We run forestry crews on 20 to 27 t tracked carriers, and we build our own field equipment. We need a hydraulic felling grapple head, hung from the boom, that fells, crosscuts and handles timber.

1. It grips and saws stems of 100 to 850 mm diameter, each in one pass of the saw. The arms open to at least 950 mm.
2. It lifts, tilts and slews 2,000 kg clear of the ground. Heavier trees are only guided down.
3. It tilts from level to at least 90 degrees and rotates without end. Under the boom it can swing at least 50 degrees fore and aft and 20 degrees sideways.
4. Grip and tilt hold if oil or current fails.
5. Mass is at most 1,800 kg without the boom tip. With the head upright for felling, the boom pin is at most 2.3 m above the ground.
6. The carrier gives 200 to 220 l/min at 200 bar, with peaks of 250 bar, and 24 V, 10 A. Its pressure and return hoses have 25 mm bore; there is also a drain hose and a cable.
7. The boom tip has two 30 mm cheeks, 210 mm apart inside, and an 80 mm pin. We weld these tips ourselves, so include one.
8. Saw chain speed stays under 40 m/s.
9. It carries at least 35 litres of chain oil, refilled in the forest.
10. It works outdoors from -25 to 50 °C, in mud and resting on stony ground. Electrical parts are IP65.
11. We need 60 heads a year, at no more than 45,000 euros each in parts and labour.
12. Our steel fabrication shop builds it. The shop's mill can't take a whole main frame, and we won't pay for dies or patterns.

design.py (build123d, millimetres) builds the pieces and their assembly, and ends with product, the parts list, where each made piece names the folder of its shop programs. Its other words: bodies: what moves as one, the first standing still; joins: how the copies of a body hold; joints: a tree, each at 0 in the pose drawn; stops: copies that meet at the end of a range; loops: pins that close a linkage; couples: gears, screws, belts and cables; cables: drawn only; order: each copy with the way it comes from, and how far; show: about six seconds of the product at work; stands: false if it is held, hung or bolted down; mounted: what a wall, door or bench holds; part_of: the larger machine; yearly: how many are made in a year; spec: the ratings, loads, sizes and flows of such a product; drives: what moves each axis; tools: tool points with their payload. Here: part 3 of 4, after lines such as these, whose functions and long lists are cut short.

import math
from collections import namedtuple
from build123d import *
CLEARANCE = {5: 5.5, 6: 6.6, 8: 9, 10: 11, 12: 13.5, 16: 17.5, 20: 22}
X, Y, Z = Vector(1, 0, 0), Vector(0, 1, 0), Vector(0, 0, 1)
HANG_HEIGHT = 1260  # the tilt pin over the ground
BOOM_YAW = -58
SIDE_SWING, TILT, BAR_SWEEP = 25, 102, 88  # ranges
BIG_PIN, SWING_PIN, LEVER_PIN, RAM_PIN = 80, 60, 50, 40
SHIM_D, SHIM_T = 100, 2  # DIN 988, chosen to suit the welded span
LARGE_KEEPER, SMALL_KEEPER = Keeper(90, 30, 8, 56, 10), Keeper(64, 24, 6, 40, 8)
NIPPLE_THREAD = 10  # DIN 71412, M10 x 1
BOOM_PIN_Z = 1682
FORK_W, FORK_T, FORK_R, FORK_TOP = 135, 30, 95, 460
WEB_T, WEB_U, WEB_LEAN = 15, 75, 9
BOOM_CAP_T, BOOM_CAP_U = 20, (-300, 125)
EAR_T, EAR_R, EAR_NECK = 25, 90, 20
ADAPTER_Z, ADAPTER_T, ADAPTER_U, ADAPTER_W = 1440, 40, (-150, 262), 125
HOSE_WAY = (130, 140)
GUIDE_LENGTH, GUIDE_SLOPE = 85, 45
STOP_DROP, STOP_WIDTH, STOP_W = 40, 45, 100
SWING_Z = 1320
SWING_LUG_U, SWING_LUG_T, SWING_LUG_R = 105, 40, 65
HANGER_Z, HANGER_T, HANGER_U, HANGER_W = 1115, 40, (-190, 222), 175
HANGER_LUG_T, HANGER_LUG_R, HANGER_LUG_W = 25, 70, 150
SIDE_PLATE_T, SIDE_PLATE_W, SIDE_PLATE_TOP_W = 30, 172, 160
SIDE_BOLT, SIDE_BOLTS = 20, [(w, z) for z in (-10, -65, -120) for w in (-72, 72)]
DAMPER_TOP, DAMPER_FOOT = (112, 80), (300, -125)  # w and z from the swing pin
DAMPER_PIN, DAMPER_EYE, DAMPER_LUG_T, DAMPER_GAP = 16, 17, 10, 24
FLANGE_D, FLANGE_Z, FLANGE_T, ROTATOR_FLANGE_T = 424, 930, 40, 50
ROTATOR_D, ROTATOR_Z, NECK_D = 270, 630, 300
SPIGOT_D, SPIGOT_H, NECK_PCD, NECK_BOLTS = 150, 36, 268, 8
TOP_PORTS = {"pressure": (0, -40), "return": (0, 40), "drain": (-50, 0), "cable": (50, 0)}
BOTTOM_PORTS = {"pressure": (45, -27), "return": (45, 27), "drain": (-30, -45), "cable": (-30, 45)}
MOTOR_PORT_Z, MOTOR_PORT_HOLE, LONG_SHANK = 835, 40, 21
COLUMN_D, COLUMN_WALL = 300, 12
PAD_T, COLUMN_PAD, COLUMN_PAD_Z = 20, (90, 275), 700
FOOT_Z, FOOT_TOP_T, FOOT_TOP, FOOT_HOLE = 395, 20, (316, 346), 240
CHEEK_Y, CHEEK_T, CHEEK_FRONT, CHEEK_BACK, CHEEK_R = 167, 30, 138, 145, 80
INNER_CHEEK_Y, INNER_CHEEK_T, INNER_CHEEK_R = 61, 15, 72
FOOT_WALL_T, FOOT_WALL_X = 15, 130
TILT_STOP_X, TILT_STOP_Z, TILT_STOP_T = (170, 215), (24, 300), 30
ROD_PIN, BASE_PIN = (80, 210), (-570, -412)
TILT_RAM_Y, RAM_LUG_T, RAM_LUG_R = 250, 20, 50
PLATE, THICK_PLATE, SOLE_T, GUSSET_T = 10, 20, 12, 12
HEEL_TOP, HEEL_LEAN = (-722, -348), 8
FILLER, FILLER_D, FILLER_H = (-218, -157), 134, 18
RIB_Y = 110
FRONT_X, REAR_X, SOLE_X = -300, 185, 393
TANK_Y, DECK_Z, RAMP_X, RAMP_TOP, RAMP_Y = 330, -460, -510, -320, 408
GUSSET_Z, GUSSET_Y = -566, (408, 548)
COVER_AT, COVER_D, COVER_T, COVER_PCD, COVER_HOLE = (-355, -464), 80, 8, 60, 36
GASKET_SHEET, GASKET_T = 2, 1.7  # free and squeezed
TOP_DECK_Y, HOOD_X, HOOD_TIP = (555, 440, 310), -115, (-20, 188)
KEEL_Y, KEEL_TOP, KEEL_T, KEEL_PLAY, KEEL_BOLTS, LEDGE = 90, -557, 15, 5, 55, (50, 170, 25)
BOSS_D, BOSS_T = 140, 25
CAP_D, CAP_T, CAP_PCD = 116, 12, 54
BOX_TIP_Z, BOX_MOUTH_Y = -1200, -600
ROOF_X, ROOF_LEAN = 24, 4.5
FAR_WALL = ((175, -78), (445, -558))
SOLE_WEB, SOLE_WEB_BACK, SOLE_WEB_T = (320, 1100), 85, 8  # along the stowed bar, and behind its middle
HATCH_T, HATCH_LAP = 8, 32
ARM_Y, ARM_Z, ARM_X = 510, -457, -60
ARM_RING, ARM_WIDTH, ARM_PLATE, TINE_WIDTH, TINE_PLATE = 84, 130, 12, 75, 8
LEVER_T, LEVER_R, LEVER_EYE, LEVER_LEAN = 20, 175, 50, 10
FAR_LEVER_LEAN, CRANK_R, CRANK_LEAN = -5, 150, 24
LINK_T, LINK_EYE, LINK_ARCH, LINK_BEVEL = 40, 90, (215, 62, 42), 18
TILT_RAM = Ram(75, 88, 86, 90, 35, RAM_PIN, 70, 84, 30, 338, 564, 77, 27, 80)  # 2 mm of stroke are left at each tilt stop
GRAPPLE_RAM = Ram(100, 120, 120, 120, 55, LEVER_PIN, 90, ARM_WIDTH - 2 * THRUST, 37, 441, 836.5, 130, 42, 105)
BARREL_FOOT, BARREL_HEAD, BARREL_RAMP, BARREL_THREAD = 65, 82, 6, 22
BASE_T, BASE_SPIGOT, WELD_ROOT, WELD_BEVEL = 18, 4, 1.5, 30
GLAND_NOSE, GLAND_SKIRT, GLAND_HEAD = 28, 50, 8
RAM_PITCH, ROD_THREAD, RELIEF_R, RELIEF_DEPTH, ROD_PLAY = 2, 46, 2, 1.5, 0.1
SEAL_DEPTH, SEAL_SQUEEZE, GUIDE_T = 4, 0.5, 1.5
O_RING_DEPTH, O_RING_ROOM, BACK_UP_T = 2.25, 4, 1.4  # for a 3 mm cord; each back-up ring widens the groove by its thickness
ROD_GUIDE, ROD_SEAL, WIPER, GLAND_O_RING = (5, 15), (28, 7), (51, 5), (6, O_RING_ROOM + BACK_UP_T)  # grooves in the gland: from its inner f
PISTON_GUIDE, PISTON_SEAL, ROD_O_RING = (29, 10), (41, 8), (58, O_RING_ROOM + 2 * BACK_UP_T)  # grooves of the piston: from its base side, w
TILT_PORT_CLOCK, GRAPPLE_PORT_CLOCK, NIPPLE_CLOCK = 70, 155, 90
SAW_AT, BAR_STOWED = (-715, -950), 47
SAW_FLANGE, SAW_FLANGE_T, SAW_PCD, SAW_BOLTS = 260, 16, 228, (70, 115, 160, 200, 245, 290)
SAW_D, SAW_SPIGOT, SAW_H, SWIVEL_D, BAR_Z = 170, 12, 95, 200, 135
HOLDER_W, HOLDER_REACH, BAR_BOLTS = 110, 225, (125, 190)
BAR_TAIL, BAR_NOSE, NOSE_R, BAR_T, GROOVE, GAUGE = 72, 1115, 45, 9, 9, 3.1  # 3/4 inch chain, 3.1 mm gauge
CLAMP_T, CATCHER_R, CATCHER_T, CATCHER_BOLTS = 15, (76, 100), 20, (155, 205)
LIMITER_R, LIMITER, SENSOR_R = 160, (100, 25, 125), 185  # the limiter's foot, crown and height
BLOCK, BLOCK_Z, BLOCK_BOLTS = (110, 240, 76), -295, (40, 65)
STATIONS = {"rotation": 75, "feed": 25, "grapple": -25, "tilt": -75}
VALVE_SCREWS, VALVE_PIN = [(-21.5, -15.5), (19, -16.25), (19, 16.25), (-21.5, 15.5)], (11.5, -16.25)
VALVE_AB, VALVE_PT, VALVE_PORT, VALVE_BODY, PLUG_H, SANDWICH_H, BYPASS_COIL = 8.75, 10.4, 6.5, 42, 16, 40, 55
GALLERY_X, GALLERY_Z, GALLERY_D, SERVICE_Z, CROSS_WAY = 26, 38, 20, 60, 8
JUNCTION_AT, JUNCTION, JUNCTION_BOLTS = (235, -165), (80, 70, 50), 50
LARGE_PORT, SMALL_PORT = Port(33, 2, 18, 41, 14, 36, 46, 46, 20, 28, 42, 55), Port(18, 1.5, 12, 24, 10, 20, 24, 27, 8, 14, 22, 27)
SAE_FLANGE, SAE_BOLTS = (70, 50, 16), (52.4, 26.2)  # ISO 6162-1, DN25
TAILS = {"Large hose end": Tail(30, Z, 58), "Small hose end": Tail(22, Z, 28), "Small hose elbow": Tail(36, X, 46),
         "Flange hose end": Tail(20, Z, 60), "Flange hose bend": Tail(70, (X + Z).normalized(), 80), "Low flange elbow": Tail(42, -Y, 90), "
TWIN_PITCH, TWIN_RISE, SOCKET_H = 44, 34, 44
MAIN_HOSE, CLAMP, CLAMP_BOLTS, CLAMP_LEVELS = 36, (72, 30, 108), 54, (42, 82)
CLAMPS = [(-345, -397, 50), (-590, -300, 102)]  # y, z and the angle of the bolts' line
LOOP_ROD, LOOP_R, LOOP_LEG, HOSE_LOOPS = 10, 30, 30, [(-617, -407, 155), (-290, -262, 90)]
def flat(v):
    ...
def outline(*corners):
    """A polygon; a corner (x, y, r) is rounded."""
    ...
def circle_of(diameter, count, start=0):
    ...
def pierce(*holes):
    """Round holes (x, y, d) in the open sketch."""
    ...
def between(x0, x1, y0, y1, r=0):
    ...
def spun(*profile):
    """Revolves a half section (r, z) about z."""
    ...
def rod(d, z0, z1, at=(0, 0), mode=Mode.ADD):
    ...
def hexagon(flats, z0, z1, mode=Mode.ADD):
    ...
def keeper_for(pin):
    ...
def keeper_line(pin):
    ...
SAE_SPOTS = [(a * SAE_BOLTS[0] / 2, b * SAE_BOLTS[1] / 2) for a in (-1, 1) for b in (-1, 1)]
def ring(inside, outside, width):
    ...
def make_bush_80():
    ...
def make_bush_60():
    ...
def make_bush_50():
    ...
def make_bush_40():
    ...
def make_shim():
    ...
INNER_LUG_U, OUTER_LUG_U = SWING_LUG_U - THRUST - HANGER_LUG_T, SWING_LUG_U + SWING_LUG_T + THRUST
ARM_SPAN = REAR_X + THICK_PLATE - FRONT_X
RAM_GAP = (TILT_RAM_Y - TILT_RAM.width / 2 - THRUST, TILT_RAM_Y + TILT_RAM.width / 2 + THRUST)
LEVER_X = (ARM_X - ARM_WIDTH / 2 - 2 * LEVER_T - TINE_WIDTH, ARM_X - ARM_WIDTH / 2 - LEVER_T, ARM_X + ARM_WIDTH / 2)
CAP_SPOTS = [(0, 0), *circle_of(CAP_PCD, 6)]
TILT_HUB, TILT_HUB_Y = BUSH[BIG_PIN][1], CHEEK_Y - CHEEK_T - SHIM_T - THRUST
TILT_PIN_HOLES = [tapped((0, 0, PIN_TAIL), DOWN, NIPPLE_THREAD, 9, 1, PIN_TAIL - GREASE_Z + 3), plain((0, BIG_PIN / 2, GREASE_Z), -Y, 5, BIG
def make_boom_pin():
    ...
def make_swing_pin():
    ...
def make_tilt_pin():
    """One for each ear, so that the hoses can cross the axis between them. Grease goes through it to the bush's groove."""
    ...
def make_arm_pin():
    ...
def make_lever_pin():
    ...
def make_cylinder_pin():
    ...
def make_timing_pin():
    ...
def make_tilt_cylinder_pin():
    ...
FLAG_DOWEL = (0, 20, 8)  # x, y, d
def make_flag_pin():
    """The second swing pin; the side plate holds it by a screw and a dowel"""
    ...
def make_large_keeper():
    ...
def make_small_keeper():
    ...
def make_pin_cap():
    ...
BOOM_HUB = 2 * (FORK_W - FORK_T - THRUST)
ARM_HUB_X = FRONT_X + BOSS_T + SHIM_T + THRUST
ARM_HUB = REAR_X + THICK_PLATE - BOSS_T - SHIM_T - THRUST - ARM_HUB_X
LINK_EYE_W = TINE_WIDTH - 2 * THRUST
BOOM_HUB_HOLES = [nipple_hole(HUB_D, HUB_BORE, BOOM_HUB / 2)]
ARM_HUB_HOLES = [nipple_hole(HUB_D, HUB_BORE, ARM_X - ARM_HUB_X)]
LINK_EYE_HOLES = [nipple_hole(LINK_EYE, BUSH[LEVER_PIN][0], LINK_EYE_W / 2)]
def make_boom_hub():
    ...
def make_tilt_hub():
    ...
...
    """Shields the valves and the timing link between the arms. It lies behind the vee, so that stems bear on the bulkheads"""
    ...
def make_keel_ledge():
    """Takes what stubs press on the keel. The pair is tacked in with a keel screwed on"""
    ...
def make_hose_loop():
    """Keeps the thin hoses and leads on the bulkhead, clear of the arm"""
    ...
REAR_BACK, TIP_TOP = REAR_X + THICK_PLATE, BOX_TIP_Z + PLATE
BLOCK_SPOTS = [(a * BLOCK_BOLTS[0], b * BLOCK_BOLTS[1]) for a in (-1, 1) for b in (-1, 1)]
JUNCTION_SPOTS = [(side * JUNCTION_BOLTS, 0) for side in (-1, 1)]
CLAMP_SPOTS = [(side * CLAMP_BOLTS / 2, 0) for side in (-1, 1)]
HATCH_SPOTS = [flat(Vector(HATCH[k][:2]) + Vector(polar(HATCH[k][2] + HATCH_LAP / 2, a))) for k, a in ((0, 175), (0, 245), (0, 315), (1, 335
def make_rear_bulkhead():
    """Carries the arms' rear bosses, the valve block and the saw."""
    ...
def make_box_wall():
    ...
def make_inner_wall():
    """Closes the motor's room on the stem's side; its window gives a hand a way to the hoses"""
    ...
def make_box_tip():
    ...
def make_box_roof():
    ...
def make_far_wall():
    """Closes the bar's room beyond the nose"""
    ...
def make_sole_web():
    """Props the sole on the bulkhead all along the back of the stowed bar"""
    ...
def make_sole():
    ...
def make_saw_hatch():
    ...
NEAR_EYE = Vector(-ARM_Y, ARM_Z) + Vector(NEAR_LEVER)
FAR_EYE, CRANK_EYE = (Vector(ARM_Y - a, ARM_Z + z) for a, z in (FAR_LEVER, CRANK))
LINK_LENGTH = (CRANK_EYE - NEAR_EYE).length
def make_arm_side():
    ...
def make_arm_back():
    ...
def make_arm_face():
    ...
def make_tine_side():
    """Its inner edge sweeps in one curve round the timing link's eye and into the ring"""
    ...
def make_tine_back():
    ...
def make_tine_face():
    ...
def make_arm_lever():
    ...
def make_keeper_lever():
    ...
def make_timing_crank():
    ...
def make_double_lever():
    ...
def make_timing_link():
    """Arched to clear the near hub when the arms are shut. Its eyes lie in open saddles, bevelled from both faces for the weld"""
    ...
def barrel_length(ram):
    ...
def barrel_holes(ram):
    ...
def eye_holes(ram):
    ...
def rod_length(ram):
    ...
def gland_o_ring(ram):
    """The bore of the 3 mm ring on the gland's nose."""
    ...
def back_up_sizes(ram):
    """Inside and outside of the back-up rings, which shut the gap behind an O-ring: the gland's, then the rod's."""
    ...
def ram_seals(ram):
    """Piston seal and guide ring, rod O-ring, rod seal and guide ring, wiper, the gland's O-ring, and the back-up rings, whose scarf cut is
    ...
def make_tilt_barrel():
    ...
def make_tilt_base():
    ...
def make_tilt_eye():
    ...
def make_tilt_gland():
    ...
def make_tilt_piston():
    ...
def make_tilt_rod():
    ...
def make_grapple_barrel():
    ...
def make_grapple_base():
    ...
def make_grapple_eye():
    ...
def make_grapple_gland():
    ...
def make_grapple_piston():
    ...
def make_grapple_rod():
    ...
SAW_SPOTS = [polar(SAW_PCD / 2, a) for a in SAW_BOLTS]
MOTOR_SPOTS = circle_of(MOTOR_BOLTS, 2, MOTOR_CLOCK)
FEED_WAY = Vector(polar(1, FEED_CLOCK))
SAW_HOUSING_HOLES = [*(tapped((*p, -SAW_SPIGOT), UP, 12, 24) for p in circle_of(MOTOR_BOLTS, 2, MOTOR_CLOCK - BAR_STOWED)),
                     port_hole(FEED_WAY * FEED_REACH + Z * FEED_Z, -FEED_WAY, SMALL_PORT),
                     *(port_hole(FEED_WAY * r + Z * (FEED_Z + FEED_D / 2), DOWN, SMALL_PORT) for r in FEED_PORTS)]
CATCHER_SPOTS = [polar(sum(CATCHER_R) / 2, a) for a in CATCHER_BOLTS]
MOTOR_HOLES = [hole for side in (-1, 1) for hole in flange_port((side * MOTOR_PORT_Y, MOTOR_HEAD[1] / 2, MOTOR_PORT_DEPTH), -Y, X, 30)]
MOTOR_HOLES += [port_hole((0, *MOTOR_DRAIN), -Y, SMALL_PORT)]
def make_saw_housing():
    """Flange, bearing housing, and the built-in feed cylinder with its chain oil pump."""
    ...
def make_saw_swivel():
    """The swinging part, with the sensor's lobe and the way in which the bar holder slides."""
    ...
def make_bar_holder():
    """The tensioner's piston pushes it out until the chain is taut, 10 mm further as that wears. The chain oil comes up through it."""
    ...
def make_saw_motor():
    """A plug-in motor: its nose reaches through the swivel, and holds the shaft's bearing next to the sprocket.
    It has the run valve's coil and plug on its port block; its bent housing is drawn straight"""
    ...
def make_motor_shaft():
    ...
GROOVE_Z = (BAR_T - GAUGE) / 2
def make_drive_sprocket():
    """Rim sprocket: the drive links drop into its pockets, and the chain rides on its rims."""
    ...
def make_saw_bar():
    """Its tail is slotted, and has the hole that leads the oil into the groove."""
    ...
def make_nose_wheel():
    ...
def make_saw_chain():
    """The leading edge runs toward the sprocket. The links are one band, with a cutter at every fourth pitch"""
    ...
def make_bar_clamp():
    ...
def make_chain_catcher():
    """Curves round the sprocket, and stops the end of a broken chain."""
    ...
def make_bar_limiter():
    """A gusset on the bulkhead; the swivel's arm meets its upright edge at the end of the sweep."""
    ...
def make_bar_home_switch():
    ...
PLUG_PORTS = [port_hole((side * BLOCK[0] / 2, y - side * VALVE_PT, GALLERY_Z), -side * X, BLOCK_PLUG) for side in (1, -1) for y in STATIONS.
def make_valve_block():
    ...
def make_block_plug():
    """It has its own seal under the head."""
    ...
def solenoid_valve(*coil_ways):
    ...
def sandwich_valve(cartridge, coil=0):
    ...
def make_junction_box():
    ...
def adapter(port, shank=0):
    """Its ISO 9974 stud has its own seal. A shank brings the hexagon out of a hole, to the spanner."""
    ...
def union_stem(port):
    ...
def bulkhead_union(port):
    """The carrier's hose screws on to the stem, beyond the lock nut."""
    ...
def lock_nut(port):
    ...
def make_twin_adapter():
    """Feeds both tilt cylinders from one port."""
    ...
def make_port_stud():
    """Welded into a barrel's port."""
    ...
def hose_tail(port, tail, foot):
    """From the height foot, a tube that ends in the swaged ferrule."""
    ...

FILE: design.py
def nut_end(port, tail):
    """A hose end with a swivel nut; it counts from the foot of its nipple."""
    with BuildPart() as part:
        hexagon(port.nut, 2, port.depth + 8)
        rod(port.nipple, 0, port.depth, mode=Mode.SUBTRACT)
        hose_tail(port, tail, port.depth)
    return part.part


def flange_end(tail):
    """A hose end with a loose flange; the O-ring in its face is left out"""
    with BuildPart() as part:
        with BuildSketch():
            RectangleRounded(*SAE_FLANGE[:2], 8)
            pierce(*((*p, CLEARANCE[10]) for p in SAE_SPOTS))
        extrude(amount=SAE_FLANGE[2])
        hose_tail(LARGE_PORT, tail, 0)
    return part.part


def make_hose_clamp():
    """Two stacked clamps for the saw's hoses; their halves and plates are drawn as one"""
    with BuildPart() as part:
        with BuildSketch():
            RectangleRounded(*CLAMP[:2], 4)
            pierce(*((*p, CLEARANCE[8]) for p in CLAMP_SPOTS))
        extrude(amount=CLAMP[2])
        with Locations(*(Plane((0, 0, z), z_dir=Y) for z in CLAMP_LEVELS)):
            Cylinder(MAIN_HOSE / 2, CLAMP[1], mode=Mode.SUBTRACT)
    return part.part


def make_cable_socket():
    with BuildPart() as part:
        rod(SMALL_PORT.thread, -SMALL_PORT.depth, 0)
        hexagon(SMALL_PORT.flats, 0, 6)
        rod(20, 6, SOCKET_H)
    return part.part


def make_breather():
    """Lets air into the chain oil tank as the pump draws, and out as the oil warms; it stays shut under the oil's own weight."""
    with BuildPart() as part:
        rod(SMALL_PORT.thread, -SMALL_PORT.depth, 0)
        hexagon(SMALL_PORT.flats, 0, 12)
        rod(22, 12, 24)
        rod(8, -SMALL_PORT.depth, 10, mode=Mode.SUBTRACT)
    return part.part


def make_grease_nipple():
    with BuildPart() as part:
        rod(NIPPLE_THREAD, -5.5, 0)
        hexagon(11, 0, 4)
        spun((0, 4), (2.2, 4), (2.2, 7), (3.25, 8.5), (3.25, 10.5), (2, 12), (0, 12))
    return part.part


def cap_screw(d, length):
    with BuildPart() as part:
        rod(d, -length, 0)
        rod({5: 8.5, 6: 10, 8: 13, 10: 16}.get(d, 1.5 * d), 0, d)
        extrude(outline(*circle_of(0.95 * d, 6)).translate((0, 0, d)), amount=d / 2, dir=-Z, mode=Mode.SUBTRACT)
    return part.part


def hex_bolt(d, length):
    flats, head = {8: (13, 5.3), 10: (16, 6.4), 16: (24, 10), 20: (30, 12.5)}[d]
    with BuildPart() as part:
        rod(d, -length, 0)
        hexagon(flats, 0, head)
    return part.part


def sunk_screw(d, length):
    with BuildPart() as part:
        spun((0, -length), (d / 2, -length), (d / 2, -0.62 * d), (1.12 * d, 0), (0, 0))
        extrude(outline(*circle_of(0.7 * d, 6)), amount=0.4 * d, dir=-Z, mode=Mode.SUBTRACT)
    return part.part


def make_dowel():
    with BuildPart() as part:
        rod(FLAG_DOWEL[2], 0, 24)
    return part.part


def make_e_clip():
    with BuildPart() as part:
        with BuildSketch():
            Circle(11.5)
            Circle(6, mode=Mode.SUBTRACT)
            add(between(0, 12, -5, 5), mode=Mode.SUBTRACT)
        extrude(amount=1.3)
    return part.part


def make_sprocket_washer():
    return ring(CLEARANCE[10], 44, 4)


# ================================================================ places

FRAME = Pos(0, 0, HANG_HEIGHT)
HANG = FRAME * Rot(0, 0, BOOM_YAW)
OVER = Rot(180, 0, 0)
SIDES = (-1, 1)  # near, far


def facing(at, way, x=None):
    return Plane(at, x_dir=x, z_dir=way).location


def across(x, y=0, z=0):
    """For a plate that stands square to x, from there on."""
    return facing((x, y, z), X, Y)


def back_across(x, y=0, z=0):
    return facing((x, y, z), -X, -Y)


def along(y, x=0, z=0):
    """For a plate that stands square to y, up to there."""
    return facing((x, y, z), -Y, X)


def pair(outer, thickness, x=0, z=0):
    return [along(thickness - outer, x, z), along(outer, x, z)]


def leaning(x, z, lean):
    return facing((x, 0, z), X.rotate(Axis.Y, lean), Y)


def on(place, spots, z=0):
    return [place * Pos(*spot, z) for spot in spots]


def in_hole(place, hole, x=None):
    """For a fitting that is screwed into a drilled hole."""
    return place * facing(hole.at, -Vector(hole.along), x)


def spot(place, *own):
    return (place * Pos(*own)).position


def heading(place, own=Z):
    return spot(place, *own) - place.position


def bearing(v):
    return math.degrees(math.atan2(v.Y, v.X))


U, W = heading(HANG, X), heading(HANG, Y)

# ---- boom stub, adapter and hanger
BOOM_TOP = BOOM_PIN_Z + FORK_TOP
BOOM_CAP_AT = HANG * Pos(0, 0, BOOM_TOP)
BOOM_STOPS_AT = [HANG * Pos(0, 0, BOOM_PIN_Z), HANG * Pos(0, 0, BOOM_PIN_Z) * Rot(0, -WEB_LEAN, 180)]  # back, front
BOOM_PIN_AT = HANG * facing((0, FORK_W, BOOM_PIN_Z), Y, Z)
GUIDE_AT = HANG * Pos(ADAPTER_U[0], 0, ADAPTER_TOP) * Rot(0, GUIDE_SLOPE, 180) * Pos(0, 0, -ADAPTER_T)
SWING_LUGS_AT = [HANG * across(u, 0, SWING_Z) for u in (-SWING_LUG_U - SWING_LUG_T, SWING_LUG_U)]
SWING_PIN_AT = HANG * facing((-OUTER_LUG_U - HANGER_LUG_T, 0, SWING_Z), -X, -Z)
SIDE_PLATE_U = OUTER_LUG_U + HANGER_LUG_T
SIDE_PLATE_AT = HANG * across(SIDE_PLATE_U, 0, SWING_Z)
DAMPER_PINS_AT = [HANG * across(DAMPER_SPAN / 2, w, SWING_Z + z) for w, z in (DAMPER_TOP, DAMPER_FOOT)]
DAMPER_AT = HANG * facing((0, DAMPER_FOOT[0], SWING_Z + DAMPER_FOOT[1]), (0, *flat(Vector(DAMPER_TOP) - Vector(DAMPER_FOOT))), X)
DAMPER_LUGS_AT = [*(HANG * facing((u + DAMPER_LUG_T, DAMPER_TOP[0], SWING_Z + DAMPER_TOP[1]), -X, Y) for u in (-DAMPER_SPAN / 2, DAMPER_GAP / 2)),
                  *(HANG * across(u, DAMPER_FOOT[0], SWING_Z + DAMPER_FOOT[1]) for u in (-DAMPER_SPAN / 2, DAMPER_GAP / 2))]

# ---- column and frame
PIVOT_PINS_AT = [FRAME * facing((0, side * CHEEK_Y, 0), side * Y, Z) for side in SIDES]
PIN_NIPPLES_AT = [in_hole(place, TILT_PIN_HOLES[0], X) for place in PIVOT_PINS_AT]
HEEL_AT = FRAME * leaning(*HEEL_TOP, HEEL_LEAN)
FILLER_AT = HEEL_AT * Pos(*FILLER) * OVER
COVER_SEAT = FRAME * along(-TANK_Y, *COVER_AT)
HOOD_WAYS = [Vector(0, side * HOOD_FALL.Y, HOOD_FALL.Z).normalized() for side in SIDES]
HOODS_AT = [FRAME * facing((0, side * TOP_DECK_Y[2], HOOD_HEAD.Y), X.cross(way), X) * Pos(0, 0, min(side, 0) * PLATE) for side, way in zip(SIDES, HOOD_WAYS)]
FAR_WALL_WAY = Vector(0, *flat(Vector(FAR_WALL[1]) - Vector(FAR_WALL[0]))).normalized()
HATCH_AT = FRAME * across(SOLE_X + SOLE_T)
KEEL_AT = FRAME * Pos(0, 0, KEEL_TOP) * OVER
ARM_PINS_AT = [FRAME * facing((REAR_BACK, side * ARM_Y, ARM_Z), X, Z) for side in SIDES]
CAPS_AT = [place * Pos(0, 0, -ARM_SPAN - 0.5) * OVER for place in ARM_PINS_AT]
SHIMS_AT = [*(place * Pos(0, 0, z) for place in ARM_PINS_AT for z in (BOSS_T - ARM_SPAN, -BOSS_T - SHIM_T)), *(place * Pos(0, 0, -CHEEK_T - SHIM_T) for place in PIVOT_PINS_AT)]


# ---- grapple
def near_arm(x, angle=0):
    return FRAME * across(x, -ARM_Y, ARM_Z) * Rot(0, 0, angle)


def far_arm(x, angle=0):
    return FRAME * back_across(x, ARM_Y, ARM_Z) * Rot(0, 0, angle)


ARM_FRONT = ARM_X - ARM_WIDTH / 2
TINE_X = (LEVER_X[1], LEVER_X[2] + LEVER_T + TINE_WIDTH)  # the rear face of each tine
LINK_X = LEVER_X[1] - TINE_WIDTH / 2
LINK_AT = FRAME * across(LINK_X, *flat(NEAR_EYE)) * Rot(0, 0, bearing(CRANK_EYE - NEAR_EYE))
LEVER_PIN_AT = near_arm(LEVER_X[2] + LEVER_T, 90 + LEVER_LEAN) * Pos(LEVER_R, 0) * Rot(0, 0, 180)
CYLINDER_PIN_AT = far_arm(LEVER_X[2] + LEVER_T, 90 + FAR_LEVER_LEAN) * Pos(LEVER_R, 0) * Rot(0, 180, 0)
TIMING_PIN_AT = far_arm(LEVER_X[0], CRANK_LEAN - 90) * Pos(CRANK_R, 0) * Rot(0, 0, 180)


# ---- cylinders
class Fitted:
    """A cylinder between two pins, and the places of its pieces."""

    def __init__(self, ram, base_pin, rod_pin, axis, clock):
        self.ram, self.length = ram, math.dist(base_pin, rod_pin)
        self.at = FRAME * facing(base_pin, Vector(rod_pin) - Vector(base_pin), axis)
        self.eyes = [self.at * facing((-ram.width / 2, 0, 0), X, Z), self.at * facing((ram.width / 2, 0, self.length), -X, -Z)]
        self.base = self.at * Pos(0, 0, ram.seat)
        self.barrel = self.base * Pos(0, 0, BASE_T) * Rot(0, 0, clock)
        self.gland = self.barrel * Pos(0, 0, barrel_length(ram) - GLAND_SKIRT)
        self.rod = self.at * Pos(0, 0, self.length - ram.seat - rod_length(ram))
        self.seals = [self.rod * Pos(0, 0, PISTON_SEAL[0] + 0.5), self.rod * Pos(0, 0, PISTON_GUIDE[0]), self.rod * Pos(0, 0, ROD_O_RING[0] + ROD_O_RING[1] / 2),
                      self.gland * Pos(0, 0, ROD_SEAL[0] + 0.5), self.gland * Pos(0, 0, ROD_GUIDE[0]), self.gland * Pos(0, 0, WIPER[0]),
                      self.gland * Pos(0, 0, GLAND_O_RING[0] + O_RING_ROOM / 2), self.gland * Pos(0, 0, GLAND_O_RING[0] + O_RING_ROOM)]
        self.rod_back_ups = [self.rod * Pos(0, 0, z) for z in (ROD_O_RING[0], sum(ROD_O_RING) - BACK_UP_T)]  # the oil presses from either side
        self.ports = [in_hole(self.barrel, hole, way) for hole, way in zip(barrel_holes(ram), (Z, -Z))]  # base side, rod side


TILTS = [Fitted(TILT_RAM, (BASE_PIN[0], side * TILT_RAM_Y, BASE_PIN[1]), (ROD_PIN[0], side * TILT_RAM_Y, ROD_PIN[1]), -Y, side * TILT_PORT_CLOCK) for side in SIDES]
GRAPPLE = Fitted(GRAPPLE_RAM, (ARM_X, *flat(FAR_EYE)), (ARM_X, *flat(NEAR_EYE)), -X, GRAPPLE_PORT_CLOCK)
RAMS = [("near tilt", "Tilt", 1, TILTS[0]), ("far tilt", "Tilt", 2, TILTS[1]), ("grapple", "Grapple", 1, GRAPPLE)]
TILT_PINS_AT = [FRAME * facing((x, side * (RAM_GAP[1] + RAM_LUG_T), z), side * Y, slot) for (x, z), slot in ((BASE_PIN, -X), (ROD_PIN, Z)) for side in SIDES]

# ---- bushed eyes, each with two bushes and a nipple (a tilt hub has one bush, greased through its pin), and pins, each with its keeper
Eye = namedtuple("Eye", "copy body place pin length hole")

EYES = [
    Eye("Boom hub-1", "adapter", HANG * facing((0, -BOOM_HUB / 2, BOOM_PIN_Z), Y, X), BIG_PIN, BOOM_HUB, BOOM_HUB_HOLES[0]),
    *(Eye(f"Tilt hub-{k}", "frame", FRAME * facing((0, side * TILT_HUB_Y, 0), -side * Y, X), BIG_PIN, TILT_HUB, None) for k, side in enumerate(SIDES, 1)),
    Eye("Arm hub-1", "near arm", near_arm(ARM_HUB_X, 160), BIG_PIN, ARM_HUB, ARM_HUB_HOLES[0]),
    Eye("Arm hub-2", "far arm", far_arm(ARM_HUB_X + ARM_HUB, 160), BIG_PIN, ARM_HUB, ARM_HUB_HOLES[0]),
    *(Eye(f"Swing lug-{k}", "adapter", place, SWING_PIN, SWING_LUG_T, SWING_LUG_HOLES[0]) for k, place in enumerate(SWING_LUGS_AT, 1)),
    *(Eye(f"Link eye-{k}", "timing link", LINK_AT * Pos(end, 0, -LINK_EYE_W / 2) * Rot(0, 0, clock), LEVER_PIN, LINK_EYE_W, LINK_EYE_HOLES[0])
      for k, end, clock in ((1, 0, 150), (2, LINK_LENGTH, -115))),
    *(Eye(f"Grapple eye-{k}", f"grapple {end}", GRAPPLE.eyes[k - 1], LEVER_PIN, GRAPPLE_RAM.width, eye_holes(GRAPPLE_RAM)[0]) for k, end in ((1, "barrel"), (2, "rod"))),
    *(Eye(f"Tilt eye-{2 * n + k}", f"{side} tilt {end}", TILTS[n].eyes[k - 1], RAM_PIN, TILT_RAM.width, eye_holes(TILT_RAM)[0])
      for n, side in enumerate(("near", "far")) for k, end in ((1, "barrel"), (2, "rod"))),
]
EYE_AT = {eye.copy: eye.place for eye in EYES}
GREASED = [eye for eye in EYES if eye.hole]
Pinned = namedtuple("Pinned", "copy body place pin")
PINS = [
    Pinned("Boom pin-1", "boom", BOOM_PIN_AT, BIG_PIN), Pinned("Swing pin-1", "hanger", SWING_PIN_AT, SWING_PIN),
    *(Pinned(f"Tilt pin-{k}", "column", place, BIG_PIN) for k, place in enumerate(PIVOT_PINS_AT, 1)),
    *(Pinned(f"Arm pin-{k}", "frame", place, BIG_PIN) for k, place in enumerate(ARM_PINS_AT, 1)),
    *(Pinned(f"Tilt cylinder pin-{k}", "frame" if k < 3 else "column", place, RAM_PIN) for k, place in enumerate(TILT_PINS_AT, 1)),
    Pinned("Lever pin-1", "near arm", LEVER_PIN_AT, LEVER_PIN), Pinned("Cylinder pin-1", "far arm", CYLINDER_PIN_AT, LEVER_PIN), Pinned("Timing pin-1", "far arm", TIMING_PIN_AT, LEVER_PIN),
]


def bushes_of(pin):
    """Each bush of a size: its eye, and its place."""
    return [(eye, place) for eye in EYES if eye.pin == pin for place in (eye.place, eye.place * Pos(0, 0, eye.length) * OVER)[:2 if eye.hole else 1]]


def keepers_at(size):
    return [p.place * Pos(keeper_line(p.pin), 0) for p in PINS if keeper_for(p.pin) == size]


def keeper_bolts_at(size):
    return [place * Pos(0, side * size.pitch / 2, size.thickness) for place in keepers_at(size) for side in SIDES]


# ---- saw and valves
MOTOR_AT = FRAME * across(REAR_BACK, *SAW_AT)
SAW = MOTOR_AT * Rot(0, 0, BAR_STOWED)
BAR_AT = SAW * Pos(0, 0, BAR_Z)
SWITCH_AT = SAW * Pos(SENSOR_R, 0)
BLOCK_AT = FRAME * back_across(REAR_X, 0, BLOCK_Z)
LIMITER_AT = SAW * Rot(0, 0, -BAR_SWEEP) * facing((LIMITER_R + THICK_PLATE / 2, -HOLDER_W / 2, 0), -X, -Y)
STATION_AT = {name: BLOCK_AT * Pos(0, y, BLOCK[2]) for name, y in STATIONS.items()}
VALVE_AT = {name: place * Pos(0, 0, SANDWICH_H * (name in ("grapple", "tilt"))) for name, place in STATION_AT.items()}
JUNCTION_SEAT = FRAME * back_across(REAR_X, *JUNCTION_AT)
CLAMPS_AT, HOSE_LOOPS_AT = ([FRAME * back_across(REAR_X, y, z) * Rot(0, 0, -angle) for y, z, angle in spots] for spots in (CLAMPS, HOSE_LOOPS))


def service_port(station, line, outlet=Y):
    side = 1 if line == "B" else -1
    return BLOCK_AT * facing((side * BLOCK[0] / 2, STATIONS[station], SERVICE_Z), side * X, outlet)


def main_port(line, end):
    return BLOCK_AT * facing(((1 if line == "pressure" else -1) * GALLERY_X, end * BLOCK[1] / 2, GALLERY_Z), end * Y, Z)


# ---- connections by their use: what is screwed or welded into the port, and the hose end that goes on it
Fitting = namedtuple("Fitting", "body port adapter end lift")
LIFTS = {"Large adapter": LARGE_PORT.collar, "Large union": LARGE_PORT.collar, "Long adapter": LONG_SHANK + SMALL_PORT.collar, "Twin adapter": TWIN_RISE, None: 0}


def connect(body, port, end="Small hose end", adapter="Small adapter"):
    return Fitting(body, port, adapter, end, LIFTS.get(adapter, SMALL_PORT.collar))


MAINS = OIL_LINES[:2]
BOOM_SEAT = {line: BOOM_CAP_AT * facing((*p, 0), -Z, X) for line, p in BOOM_PORTS.items()}
TOP_SEAT = {line: HANG * Pos(*p, HANGER_Z + SPIGOT_H) for line, p in TOP_PORTS.items()}
BOTTOM_SEAT = {line: FRAME * facing((*p, ROTATOR_Z), -Z, X) for line, p in BOTTOM_PORTS.items()}
FITTINGS = {
    **{f"boom {line}": connect("boom", BOOM_SEAT[line], "Large hose end", "Large union") for line in MAINS},
    "boom drain": connect("boom", BOOM_SEAT["drain"], adapter="Small union"), "boom cable": connect("boom", BOOM_SEAT["cable"], None, "Cable socket"),
    **{f"top {line}": connect("hanger", TOP_SEAT[line], "Large hose end", "Large adapter") for line in MAINS},
    "top drain": connect("hanger", TOP_SEAT["drain"]), "top cable": connect("hanger", TOP_SEAT["cable"], None, "Cable socket"),
    **{f"bottom {line}": connect("column", BOTTOM_SEAT[line], "Flange hose end", None) for line in MAINS},
    "bottom drain": connect("column", BOTTOM_SEAT["drain"]), "bottom cable": connect("column", BOTTOM_SEAT["cable"], None, "Cable socket"),
    **{f"rotator {line}": connect("column", in_hole(FRAME, hole, (-Z).rotate(Axis.Y, 35)), "Small hose elbow", "Long adapter") for line, hole in zip("BA", ROTATOR_CASE_HOLES[-2:])},
    **{f"block {line}": connect("frame", main_port(line, 1), "Flange hose bend", None) for line in MAINS},
    **{f"saw {line}": connect("frame", main_port(line, -1), f"{height} flange elbow", None) for line, height in zip(MAINS, ("Low", "High"))},
    **{f"rotation {line}": connect("frame", service_port("rotation", line, Y + Z), "Small hose elbow") for line in "AB"},
    **{f"{station} {line}": connect("frame", service_port(station, line)) for station in ("feed", "grapple") for line in "AB"},
    **{f"tilt {line}": connect("frame", service_port("tilt", line, -Y), adapter="Twin adapter") for line in "AB"},
    **{f"tilt {line} across": Fitting("frame", service_port("tilt", line, -Y) * Pos(TWIN_PITCH, 0), None, "Small hose end", TWIN_RISE) for line in "AB"},
    **{f"{use} {side} side": connect(f"{use} barrel", port, "Small hose elbow", "Port stud") for use, _, _, ram in RAMS for side, port in zip(("base", "rod"), ram.ports)},
    **{f"motor {line}": connect("frame", in_hole(MOTOR_AT, hole, X), "Flange hose end", None) for line, hole in zip(MAINS, MOTOR_HOLES[::5])},
    "motor drain": connect("frame", in_hole(MOTOR_AT, MOTOR_HOLES[-1], X)),
    **{f"feed cylinder {line}": connect("frame", in_hole(SAW, hole, FEED_WAY.rotate(Axis.Z, turn)), "Small hose elbow") for line, hole, turn in zip("AB", SAW_HOUSING_HOLES[3:], (35, 0))},
    "oil pump": connect("frame", in_hole(SAW, SAW_HOUSING_HOLES[2], Z)),
    "oil tank": connect("frame", in_hole(FRAME * across(FRONT_X), FRONT_BULKHEAD_HOLES[-1], X)),
}
FLANGED = [use for use, f in FITTINGS.items() if f.lift == 0]


def ports_of(adapter):
    return [f.port for f in FITTINGS.values() if f.adapter == adapter]


def ends_of(end):
    return [f.port * Pos(0, 0, f.lift) for f in FITTINGS.values() if f.end == end]


if __name__ == "__main__":
    fork_plate, adapter_ear, swing_lug, swing_stop, damper_lug = make_fork_plate(), make_adapter_ear(), make_swing_lug(), make_swing_stop(), make_damper_lug()
    hanger_lug, damper_pin, e_clip, cheek, rod_boss = make_hanger_lug(), make_damper_pin(), make_e_clip(), make_cheek(), make_rod_boss()
    rod_lug, lug_bridge, base_lug, gusset, spine_rib = make_rod_lug(), make_lug_bridge(), make_base_lug(), make_gusset(), make_spine_rib()
    front_boss, rear_boss, hood, tilt_ear, arm_pin, pin_cap = make_front_boss(), make_rear_boss(), make_hood(), make_tilt_ear(), make_arm_pin(), make_pin_cap()
    arm_hub, arm_plate, arm_lever, keeper_lever, link_eye = make_arm_hub(), make_arm_side(), make_arm_lever(), make_keeper_lever(), make_link_eye()
    tine_side, tine_back, tine_face, front_knee, rear_knee = make_tine_side(), make_tine_back(), make_tine_face(), make_front_knee(), make_rear_knee()
    tilt_eye, tilt_base, tilt_barrel, tilt_gland, tilt_piston, tilt_rod = make_tilt_eye(), make_tilt_base(), make_tilt_barrel(), make_tilt_gland(), make_tilt_piston(), make_tilt_rod()
    grapple_eye, tilt_cylinder_pin, tilt_pin, tilt_hub, shim = make_grapple_eye(), make_tilt_cylinder_pin(), make_tilt_pin(), make_tilt_hub(), make_shim()
    boom_stop, inner_cheek, tilt_stop, keel_ledge, hose_loop, hose_clamp = make_boom_stop(), make_inner_cheek(), make_tilt_stop(), make_keel_ledge(), make_hose_loop(), make_hose_clamp()
    tilt_seals, grapple_seals = ram_seals(TILT_RAM), ram_seals(GRAPPLE_RAM)
    bush_80, bush_60, bush_50, bush_40, grease_nipple = make_bush_80(), make_bush_60(), make_bush_50(), make_bush_40(), make_grease_nipple()
    large_keeper, small_keeper, double_valve, cable_socket = make_large_keeper(), make_small_keeper(), solenoid_valve(X, -X), make_cable_socket()
    large_adapter, small_adapter, long_adapter = adapter(LARGE_PORT), adapter(SMALL_PORT), adapter(SMALL_PORT, LONG_SHANK)
    twin_adapter, port_stud, large_union, large_lock_nut = make_twin_adapter(), make_port_stud(), bulkhead_union(LARGE_PORT), lock_nut(LARGE_PORT)
    large_end, small_end, small_elbow = nut_end(LARGE_PORT, TAILS["Large hose end"]), nut_end(SMALL_PORT, TAILS["Small hose end"]), nut_end(SMALL_PORT, TAILS["Small hose elbow"])
    straight_flange, bent_flange = flange_end(TAILS["Flange hose end"]), flange_end(TAILS["Flange hose bend"])
    large_keeper_bolt, small_keeper_bolt, side_bolt, rotator_bolt, bar_bolt = hex_bolt(10, 25), hex_bolt(8, 20), hex_bolt(SIDE_BOLT, 55), hex_bolt(20, 80), hex_bolt(16, 45)
    hanger_screw, cover_screw, keel_screw, saw_screw, catcher_screw = hex_bolt(16, 70), cap_screw(6, 16), sunk_screw(12, 35), cap_screw(12, 35), cap_screw(8, 35)
    block_screw, valve_screw, stack_screw, flange_screw, clamp_bolt = cap_screw(10, 35), cap_screw(5, 50), cap_screw(5, 90), cap_screw(10, 30), hex_bolt(8, 120)
    pin_cap_screw, hatch_screw, block_plug, bearing_cone, bearing_cup = sunk_screw(10, 30), sunk_screw(8, 20), make_block_plug(), make_bearing_cone(), make_bearing_cup()

    assembly = Compound(children=[
        *[HANG * place * fork_plate for place in pair(FORK_W, FORK_T, 0, BOOM_PIN_Z)],  # Fork plate
        *[place * Pos(0, 0, EAR_R) * boom_stop for place in BOOM_STOPS_AT],  # Boom stop
        BOOM_STOPS_AT[0] * facing((WEB_U, 0, WEB_Z), X, Z) * make_back_web(),  # Back web-1
        BOOM_STOPS_AT[1] * facing((WEB_U, 0, WEB_Z), X, Z) * make_front_web(),  # Front web-1
        BOOM_CAP_AT * make_boom_cap(),  # Boom cap-1
        BOOM_PIN_AT * make_boom_pin(),  # Boom pin-1

        HANG * Pos(0, 0, ADAPTER_Z) * make_adapter_base(),  # Adapter base-1
        *[HANG * place * adapter_ear for place in pair(HOSE_WAY[1] / 2 + EAR_T, EAR_T, 0, BOOM_PIN_Z)],  # Adapter ear
        EYE_AT["Boom hub-1"] * make_boom_hub(),  # Boom hub-1
        GUIDE_AT * make_hose_guide(),  # Hose guide-1
        *[place * swing_lug for place in SWING_LUGS_AT],  # Swing lug
        *[HANG * Pos(SIDE_PLATE_U + SIDE_PLATE_T / 2, side * STOP_W, ADAPTER_Z - STOP_DROP) * swing_stop for side in SIDES],  # Swing stop
        *[place * damper_lug for place in DAMPER_LUGS_AT],  # Damper lug

        HANG * Pos(0, 0, HANGER_Z) * make_hanger_plate(),  # Hanger plate-1
        *[HANG * across(u, 0, SWING_Z) * hanger_lug for u in (-SIDE_PLATE_U, -INNER_LUG_U - HANGER_LUG_T, INNER_LUG_U)],  # Hanger lug
        HANG * across(OUTER_LUG_U, 0, SWING_Z) * make_bolted_lug(),  # Bolted lug-1
        *[place * hanger_screw for place in on(HANG, NECK_SPOTS, HANGER_TOP)],  # Hanger screw
        SWING_PIN_AT * make_swing_pin(),  # Swing pin-1
        SIDE_PLATE_AT * make_side_plate(),  # Side plate-1
        SIDE_PLATE_AT * make_flag_pin(),  # Flag pin-1
        SIDE_PLATE_AT * Pos(*FLAG_DOWEL[:2], -12) * make_dowel(),  # Dowel-1
        SIDE_PLATE_AT * Pos(0, 0, SIDE_PLATE_T) * sunk_screw(12, 50),  # Flag pin screw-1
        *[place * side_bolt for place in on(SIDE_PLATE_AT, SIDE_BOLTS, SIDE_PLATE_T)],  # Side plate bolt
        DAMPER_AT * make_damper_body(),  # Damper body-1
        DAMPER_AT * make_damper_rod(),  # Damper rod-1
        *[place * damper_pin for place in DAMPER_PINS_AT],  # Damper pin
        *[place * Pos(0, 0, -DAMPER_SPAN - 1.85) * e_clip for place in DAMPER_PINS_AT],  # E-clip

        HANG * make_rotator_shaft(),  # Rotator shaft-1
        FRAME * make_rotator_case(),  # Rotator case-1
        *[FRAME * place * bearing_cone for place in BEARINGS_AT],  # Rotator bearing inner ring
        *[FRAME * place * bearing_cup for place in BEARINGS_AT],  # Rotator bearing outer ring
        *[place * rotator_bolt for place in on(FRAME, FLANGE_SPOTS, ROTATOR_TOP)],  # Rotator bolt
        FRAME * Pos(0, 0, FLANGE_Z) * make_column_flange(),  # Column flange-1
        FRAME * make_column_tube(),  # Column tube-1
        FRAME * back_across(-COLUMN_D / 2, 0, COLUMN_PAD_Z) * make_column_pad(),  # Column pad-1
        FRAME * Pos(0, 0, FOOT_Z) * make_foot_top(),  # Foot top-1
        *[FRAME * place * cheek for place in pair(CHEEK_Y, CHEEK_T)],  # Cheek
        FRAME * across(-FOOT_WALL_X) * make_foot_front(),  # Foot front-1
        FRAME * back_across(FOOT_WALL_X) * make_foot_back(),  # Foot back-1
        *[FRAME * place * inner_cheek for place in pair(INNER_CHEEK_Y + INNER_CHEEK_T, INNER_CHEEK_T)],  # Inner cheek
        *[FRAME * place * tilt_stop for place in pair(CHEEK_Y - CHEEK_T, TILT_STOP_T)],  # Tilt stop
        *[FRAME * facing((ROD_PIN[0], side * CHEEK_Y, ROD_PIN[1]), side * Y, X) * rod_boss for side in SIDES],  # Rod boss
        *[FRAME * place * lug_bridge for place in pair(RAM_GAP[1], BRIDGE_LENGTH)],  # Lug bridge
        *[FRAME * place * rod_lug for place in pair(RAM_GAP[1] + RAM_LUG_T, RAM_LUG_T, *ROD_PIN)],  # Rod lug
        *[place * tilt_pin for place in PIVOT_PINS_AT],  # Tilt pin
        *[place * grease_nipple for place in PIN_NIPPLES_AT],  # Pin nipple
        *[place * shim for place in SHIMS_AT],  # Shim

        FRAME * across(FRONT_X) * make_front_bulkhead(),  # Front bulkhead-1
        *[FRAME * across(FRONT_X, side * ARM_Y, ARM_Z) * front_boss for side in SIDES],  # Front boss
        FRAME * across(0) * make_bed(),  # Bed-1
        FRAME * along(PLATE - TANK_Y) * make_drain_side(),  # Drain side-1
        FRAME * along(TANK_Y) * make_tank_side(),  # Tank side-1
        FRAME * along(0) * make_front_deck(),  # Front deck-1
        *[FRAME * place * gusset for place in (Pos(0, 0, GUSSET_Z + GUSSET_T) * OVER, Pos(0, 0, GUSSET_Z))],  # Gusset
        *[FRAME * place * spine_rib for place in pair(RIB_Y + THICK_PLATE, THICK_PLATE)],  # Spine rib
        FRAME * along(RAM_GAP[0], *BASE_PIN) * make_cross_tube(),  # Cross tube-1
        *[FRAME * place * base_lug for place in pair(RAM_GAP[1] + RAM_LUG_T, RAM_LUG_T, *BASE_PIN)],  # Base lug
        HEEL_AT * make_stem_rest(),  # Stem rest-1
        FRAME * Pos(HEEL_TOP[0], 0, HEEL_TOP[1]) * Rot(0, 90 - TILT, 0) * Pos(-3, 0) * make_heel_pad(),  # Heel pad-1
        FILLER_AT * make_filler_gasket(),  # Filler gasket-1
        FILLER_AT * Pos(0, 0, GASKET_T) * make_filler_cap(),  # Filler cap-1
        COVER_SEAT * make_drain_gasket(),  # Drain gasket-1
        COVER_SEAT * Pos(0, 0, GASKET_T) * make_drain_cover(),  # Drain cover-1
        *[place * cover_screw for place in on(COVER_SEAT, COVER_SPOTS, GASKET_T + COVER_T)],  # Cover screw
        in_hole(FRAME * across(FRONT_X), FRONT_BULKHEAD_HOLES[-2], X) * make_breather(),  # Breather-1
        FRAME * along(0) * make_top_deck(),  # Top deck-1
        *[FRAME * place * front_knee for place in pair(RIB_Y + THICK_PLATE, THICK_PLATE)],  # Front knee
        *[FRAME * place * rear_knee for place in pair(RIB_Y + THICK_PLATE, THICK_PLATE)],  # Rear knee
        *[place * hood for place in HOODS_AT],  # Hood
        *[FRAME * place * tilt_ear for place in pair(RIB_Y + THICK_PLATE, THICK_PLATE)],  # Tilt ear
        *[EYE_AT[f"Tilt hub-{k}"] * tilt_hub for k in (1, 2)],  # Tilt hub
        FRAME * across(REAR_X) * make_rear_bulkhead(),  # Rear bulkhead-1
        *[place * Pos(0, 0, -BOSS_T) * rear_boss for place in ARM_PINS_AT],  # Rear boss
        FRAME * across(0) * make_box_wall(),  # Box wall-1
        FRAME * across(0) * make_inner_wall(),  # Inner wall-1
        FRAME * Pos(0, 0, BOX_TIP_Z) * make_box_tip(),  # Box tip-1
        FRAME * leaning(ROOF_X, BOX_TIP_Z, ROOF_LEAN) * make_box_roof(),  # Box roof-1
        FRAME * facing((0, *FAR_WALL[0]), FAR_WALL_WAY.cross(X), FAR_WALL_WAY) * make_far_wall(),  # Far wall-1
        SAW * facing((0, SOLE_WEB_BACK + SOLE_WEB_T, 0), -Y, X) * make_sole_web(),  # Sole web-1
        FRAME * across(SOLE_X) * make_sole(),  # Sole-1
        HATCH_AT * make_saw_hatch(),  # Saw hatch-1
        *[place * hatch_screw for place in on(HATCH_AT, HATCH_SPOTS, HATCH_T)],  # Hatch screw
        *[FRAME * Pos(x, 0, KEEL_TOP) * keel_ledge for x in LEDGE_X],  # Keel ledge
        KEEL_AT * make_keel(),  # Keel-1
        *[place * keel_screw for place in on(KEEL_AT, KEEL_SPOTS, KEEL_T)],  # Keel screw
        *[place * hose_loop for place in HOSE_LOOPS_AT],  # Hose loop

        *[EYE_AT[f"Arm hub-{k}"] * arm_hub for k in (1, 2)],  # Arm hub
        *[near_arm(x) * arm_plate for x in (ARM_FRONT, ARM_FRONT + ARM_WIDTH - ARM_PLATE)],  # Arm side
        near_arm(ARM_FRONT + ARM_PLATE) * make_arm_back(),  # Arm back-1
        near_arm(ARM_FRONT + ARM_PLATE) * make_arm_face(),  # Arm face-1
        *[near_arm(x, 90 + LEVER_LEAN) * arm_lever for x in LEVER_X[:2]],  # Arm lever
        *[place * keeper_lever for place in (near_arm(LEVER_X[2], 90 + LEVER_LEAN), far_arm(LEVER_X[2] + LEVER_T, 90 + FAR_LEVER_LEAN))],  # Keeper lever
        *[far_arm(x - back) * tine_side for x in TINE_X for back in (TINE_WIDTH - TINE_PLATE, 0)],  # Tine side
        *[far_arm(x - TINE_PLATE) * tine_back for x in TINE_X],  # Tine back
        *[far_arm(x - TINE_PLATE) * tine_face for x in TINE_X],  # Tine face
        far_arm(LEVER_X[0] + LEVER_T, CRANK_LEAN - 90) * make_timing_crank(),  # Timing crank-1
        far_arm(LEVER_X[1] + LEVER_T) * make_double_lever(),  # Double lever-1
        LINK_AT * Pos(0, 0, -LINK_T / 2) * make_timing_link(),  # Timing link-1
        *[EYE_AT[f"Link eye-{k}"] * link_eye for k in (1, 2)],  # Link eye
        *[place * arm_pin for place in ARM_PINS_AT],  # Arm pin
        *[place * pin_cap for place in CAPS_AT],  # Pin cap
        *[place * pin_cap_screw for cap in CAPS_AT for place in on(cap, CAP_SPOTS, CAP_T)],  # Pin cap screw
        LEVER_PIN_AT * make_lever_pin(),  # Lever pin-1
        CYLINDER_PIN_AT * make_cylinder_pin(),  # Cylinder pin-1
        TIMING_PIN_AT * make_timing_pin(),  # Timing pin-1

        *[place * tilt_eye for ram in TILTS for place in ram.eyes],  # Tilt eye
        *[ram.base * tilt_base for ram in TILTS],  # Tilt base
        *[ram.barrel * tilt_barrel for ram in TILTS],  # Tilt barrel
        *[ram.gland * tilt_gland for ram in TILTS],  # Tilt gland
        *[ram.rod * tilt_piston for ram in TILTS],  # Tilt piston
        *[ram.rod * tilt_rod for ram in TILTS],  # Tilt rod
        *[ram.seals[0] * tilt_seals[0] for ram in TILTS],  # Tilt piston seal
        *[ram.seals[1] * tilt_seals[1] for ram in TILTS],  # Tilt piston guide ring
        *[ram.seals[2] * tilt_seals[2] for ram in TILTS],  # Tilt rod O-ring
        *[ram.seals[3] * tilt_seals[3] for ram in TILTS],  # Tilt rod seal
        *[ram.seals[4] * tilt_seals[4] for ram in TILTS],  # Tilt rod guide ring
        *[ram.seals[5] * tilt_seals[5] for ram in TILTS],  # Tilt wiper
        *[ram.seals[6] * tilt_seals[6] for ram in TILTS],  # Tilt O-ring
        *[ram.seals[7] * tilt_seals[7] for ram in TILTS],  # Tilt back-up ring
        *[place * tilt_seals[8] for ram in TILTS for place in ram.rod_back_ups],  # Tilt rod back-up ring
        *[place * tilt_cylinder_pin for place in TILT_PINS_AT],  # Tilt cylinder pin
        *[place * grapple_eye for place in GRAPPLE.eyes],  # Grapple eye
        GRAPPLE.base * make_grapple_base(),  # Grapple base-1
        GRAPPLE.barrel * make_grapple_barrel(),  # Grapple barrel-1
        GRAPPLE.gland * make_grapple_gland(),  # Grapple gland-1
        GRAPPLE.rod * make_grapple_piston(),  # Grapple piston-1
        GRAPPLE.rod * make_grapple_rod(),  # Grapple rod-1
        GRAPPLE.seals[0] * grapple_seals[0],  # Grapple piston seal-1
        GRAPPLE.seals[1] * grapple_seals[1],  # Grapple piston guide ring-1

        GRAPPLE.seals[2] * grapple_seals[2],  # Grapple rod O-ring-1
        GRAPPLE.seals[3] * grapple_seals[3],  # Grapple rod seal-1
        GRAPPLE.seals[4] * grapple_seals[4],  # Grapple rod guide ring-1
        GRAPPLE.seals[5] * grapple_seals[5],  # Grapple wiper-1
        GRAPPLE.seals[6] * grapple_seals[6],  # Grapple O-ring-1
        GRAPPLE.seals[7] * grapple_seals[7],  # Grapple back-up ring-1
        *[place * grapple_seals[8] for place in GRAPPLE.rod_back_ups],  # Grapple rod back-up ring

        *[place * bush_80 for _, place in bushes_of(BIG_PIN)],  # Bush 80
        *[place * bush_60 for _, place in bushes_of(SWING_PIN)],  # Bush 60
        *[place * bush_50 for _, place in bushes_of(LEVER_PIN)],  # Bush 50
        *[place * bush_40 for _, place in bushes_of(RAM_PIN)],  # Bush 40
        *[in_hole(eye.place, eye.hole, Z) * grease_nipple for eye in GREASED],  # Grease nipple
        *[place * large_keeper for place in keepers_at(LARGE_KEEPER)],  # Large keeper
        *[place * small_keeper for place in keepers_at(SMALL_KEEPER)],  # Small keeper
        *[place * large_keeper_bolt for place in keeper_bolts_at(LARGE_KEEPER)],  # Large keeper bolt, thread lock
        *[place * small_keeper_bolt for place in keeper_bolts_at(SMALL_KEEPER)],  # Small keeper bolt, thread lock

        SAW * make_saw_housing(),  # Saw housing-1
        SAW * make_saw_swivel(),  # Saw swivel-1
        SAW * make_bar_holder(),  # Bar holder-1
        *[place * saw_screw for place in on(SAW, SAW_SPOTS, SAW_FLANGE_T)],  # Saw screw
        MOTOR_AT * make_saw_motor(),  # Saw motor-1
        SAW * make_motor_shaft(),  # Motor shaft-1
        *[place * OVER * saw_screw for place in on(MOTOR_AT, MOTOR_SPOTS, -SAW_SPIGOT - 16)],  # Motor screw
        BAR_AT * make_drive_sprocket(),  # Drive sprocket-1
        BAR_AT * Pos(0, 0, BAR_T + 4.5) * make_sprocket_washer(),  # Sprocket washer-1
        BAR_AT * Pos(0, 0, BAR_T + 8.5) * large_keeper_bolt,  # Sprocket bolt, thread lock-1
        BAR_AT * make_saw_bar(),  # Saw bar-1
        BAR_AT * Pos(BAR_NOSE, 0, GROOVE_Z + 0.1) * make_nose_wheel(),  # Nose wheel-1
        BAR_AT * make_saw_chain(),  # Saw chain-1
        BAR_AT * Pos(0, 0, BAR_T) * make_bar_clamp(),  # Bar clamp-1
        *[BAR_AT * Pos(x, 0, BAR_T + CLAMP_T) * bar_bolt for x in BAR_BOLTS],  # Bar bolt
        BAR_AT * make_chain_catcher(),  # Chain catcher-1
        *[place * catcher_screw for place in on(BAR_AT, CATCHER_SPOTS, CATCHER_T)],  # Catcher screw
        LIMITER_AT * make_bar_limiter(),  # Bar limiter-1
        SWITCH_AT * make_bar_home_switch(),  # Bar home switch-1

        BLOCK_AT * make_valve_block(),  # Valve block-1
        *[in_hole(BLOCK_AT, port, Z) * block_plug for port in PLUG_PORTS],  # Block plug
        *[place * OVER * block_screw for place in on(BLOCK_AT, BLOCK_SPOTS, -THICK_PLATE)],  # Block screw
        STATION_AT["grapple"] * sandwich_valve(8),  # Check valve-1
        STATION_AT["tilt"] * sandwich_valve(30, BYPASS_COIL),  # Counterbalance valve-1
        VALVE_AT["rotation"] * double_valve,  # Rotation valve-1
        *[VALVE_AT[name] * double_valve for name in ("grapple", "tilt")],  # Float valve
        VALVE_AT["feed"] * solenoid_valve(X),  # Feed valve-1
        *[place * valve_screw for name in ("rotation", "feed") for place in on(VALVE_AT[name], VALVE_SCREWS, VALVE_BODY)],  # Valve screw
        *[place * stack_screw for name in ("grapple", "tilt") for place in on(VALVE_AT[name], VALVE_SCREWS, VALVE_BODY)],  # Stack screw
        JUNCTION_SEAT * make_junction_box(),  # Junction box-1
        *[place * cover_screw for place in on(JUNCTION_SEAT, JUNCTION_SPOTS, 5)],  # Junction screw

        *[place * large_union for place in ports_of("Large union")],  # Large union
        *[place * Pos(0, 0, -BOOM_CAP_T) * OVER * large_lock_nut for place in ports_of("Large union")],  # Large lock nut
        BOOM_SEAT["drain"] * bulkhead_union(SMALL_PORT),  # Small union-1
        BOOM_SEAT["drain"] * Pos(0, 0, -BOOM_CAP_T) * OVER * lock_nut(SMALL_PORT),  # Small lock nut-1
        *[place * large_adapter for place in ports_of("Large adapter")],  # Large adapter
        *[place * small_adapter for place in ports_of("Small adapter")],  # Small adapter
        *[place * long_adapter for place in ports_of("Long adapter")],  # Long adapter
        *[place * twin_adapter for place in ports_of("Twin adapter")],  # Twin adapter
        *[place * port_stud for place in ports_of("Port stud")],  # Port stud
        *[place * cable_socket for place in ports_of("Cable socket")],  # Cable socket
        *[place * large_end for place in ends_of("Large hose end")],  # Large hose end
        *[place * small_end for place in ends_of("Small hose end")],  # Small hose end
        *[place * small_elbow for place in ends_of("Small hose elbow")],  # Small hose elbow
        *[place * straight_flange for place in ends_of("Flange hose end")],  # Flange hose end
        *[place * bent_flange for place in ends_of("Flange hose bend")],  # Flange hose bend
        FITTINGS["saw pressure"].port * flange_end(TAILS["Low flange elbow"]),  # Low flange elbow-1
        FITTINGS["saw return"].port * flange_end(TAILS["High flange elbow"]),  # High flange elbow-1
        *[place * flange_screw for use in FLANGED for place in on(FITTINGS[use].port, SAE_SPOTS, SAE_FLANGE[2])],  # Flange screw
        *[place * hose_clamp for place in CLAMPS_AT],  # Hose clamp
        *[place * clamp_bolt for clamp in CLAMPS_AT for place in on(clamp, CLAMP_SPOTS, CLAMP[2])],  # Clamp bolt
    ])


# ================================================================ pieces

S355, WEAR, C45, CRMO, CASE = "structural steel S355", "wear steel 450 HB", "steel C45", "alloy steel 42CrMo4", "case-hardening steel 16MnCr5"
BRONZE, IRON, RUBBER = "phosphor bronze", "ductile iron", "rubber NBR"
RED, BLACK, GREY, SOOT, ZINC = "#e63a1c paint", "#17171a paint", "#565a62 paint", "#35322f paint", "zinc steel"


def made(finish, material, *names, **more):
    return {name: {"folder": name.lower().replace(" ", "_"), "material": material, "finish": finish, **more} for name in names}


def thread(male, d, pitch, start, end):
    return {"male": male, "d": d, "pitch": pitch, "from": list(start), "to": list(end)}


def taps(holes):
    return [thread(False, h.d, h.pitch, h.at, Vector(h.at) + Vector(h.along) * h.depth) for h in holes if h.pitch]


def on_axis(male, d, pitch, z0, z1):
    return [thread(male, d, pitch, (0, 0, z0), (0, 0, z1))]


def stud(port):
    return on_axis(True, port.thread, port.pitch, 0, -port.depth)


def nipple_thread(port, z, x=0):
    return [thread(True, port.nipple, port.pitch, (x, 0, z), (x, 0, z + port.depth))]


def nut_thread(port):
    return on_axis(False, port.nipple, port.pitch, 2, port.depth)


def union_threads(port):
    return nipple_thread(port, port.collar) + on_axis(True, port.nipple, port.pitch, 0, -union_stem(port))


def bought(what, grams, finish=ZINC, material="steel", threads=None):
    return {"bought": what, "grams": grams, "finish": finish, "material": material, **({"threads": threads} if threads else {})}


def ram_pieces(name, ram, finish):
    end, rubber, guide = barrel_length(ram), ("black rubber", RUBBER), ("#8a5a2a plastic", "PTFE")
    return {**made(finish, S355, f"{name} eye", f"{name} base"),
            **made(finish, S355, f"{name} barrel", threads=on_axis(False, ram.thread, RAM_PITCH, end, end - BARREL_THREAD)),
            **made(finish, IRON, f"{name} gland", threads=on_axis(True, ram.thread, RAM_PITCH, GLAND_NOSE, GLAND_SKIRT - 2 * RAM_PITCH)),
            **made("cast iron", IRON, f"{name} piston", threads=on_axis(False, ram.rod_thread, RAM_PITCH, 0, ROD_THREAD)),
            **made("chrome", CRMO, f"{name} rod", threads=on_axis(True, ram.rod_thread, RAM_PITCH, 1, ROD_THREAD - 2 * RELIEF_R)),
            f"{name} piston seal": bought(f"piston seal {ram.bore} x {ram.bore - 2 * SEAL_DEPTH}, NBR, 400 bar", round(ram.bore / 11), *rubber),
            f"{name} rod seal": bought(f"rod seal {ram.rod} x {ram.rod + 2 * SEAL_DEPTH}, NBR, 400 bar", round(ram.rod / 11), *rubber),
            f"{name} wiper": bought(f"wiper ring ISO 6195 A {ram.rod} x {ram.rod + 2 * SEAL_DEPTH}, NBR", round(ram.rod / 12), *rubber),
            f"{name} piston guide ring": {**bought(f"bronze-filled PTFE guide tape 9.7 x {GUIDE_T}, cut for a {ram.bore} bore", round(ram.bore / 8), *guide), "flexible": True},
            f"{name} rod guide ring": {**bought(f"bronze-filled PTFE guide tape 14.7 x {GUIDE_T}, cut for a {ram.rod} rod", round(ram.rod / 5), *guide), "flexible": True},
            **{f"{name} {part}": {**bought(f"PTFE back-up ring {inside:g} x {outside:g} x {BACK_UP_T}, scarf-cut", round(outside / 45, 1), "white plastic", "PTFE"), "flexible": True}
               for part, (inside, outside) in zip(("back-up ring", "rod back-up ring"), back_up_sizes(ram))},
            f"{name} O-ring": {"bought": f"ORING {gland_o_ring(ram)}x3"}, f"{name} rod O-ring": {"bought": f"ORING {ram.rod}x3"}}


ROTATOR = "endless rotator: hydraulic vane motor, 4300 N m at 200 bar, 450 kN, with cross-line reliefs, rotary oil passage and slip ring"
DAMPER = f"hydraulic swing damper 32/{DAMPER_ROD} x {DAMPER_STROKE}"
SAW_UNIT = "3/4 inch saw unit with feed cylinder, self-locking hydraulic chain tensioner and chain oil pump"
SAW_MOTOR = "plug-in bent-axis hydraulic saw motor 40 cm3, 250 bar, 5000 rpm, with 24 V run valve, shut when dead"
VALVE = "solenoid valve ISO 4401-03, 350 bar, 24 V 30 W"
SAW_BAR = "harvester bar 3/4 inch x 1100 with sprocket nose"
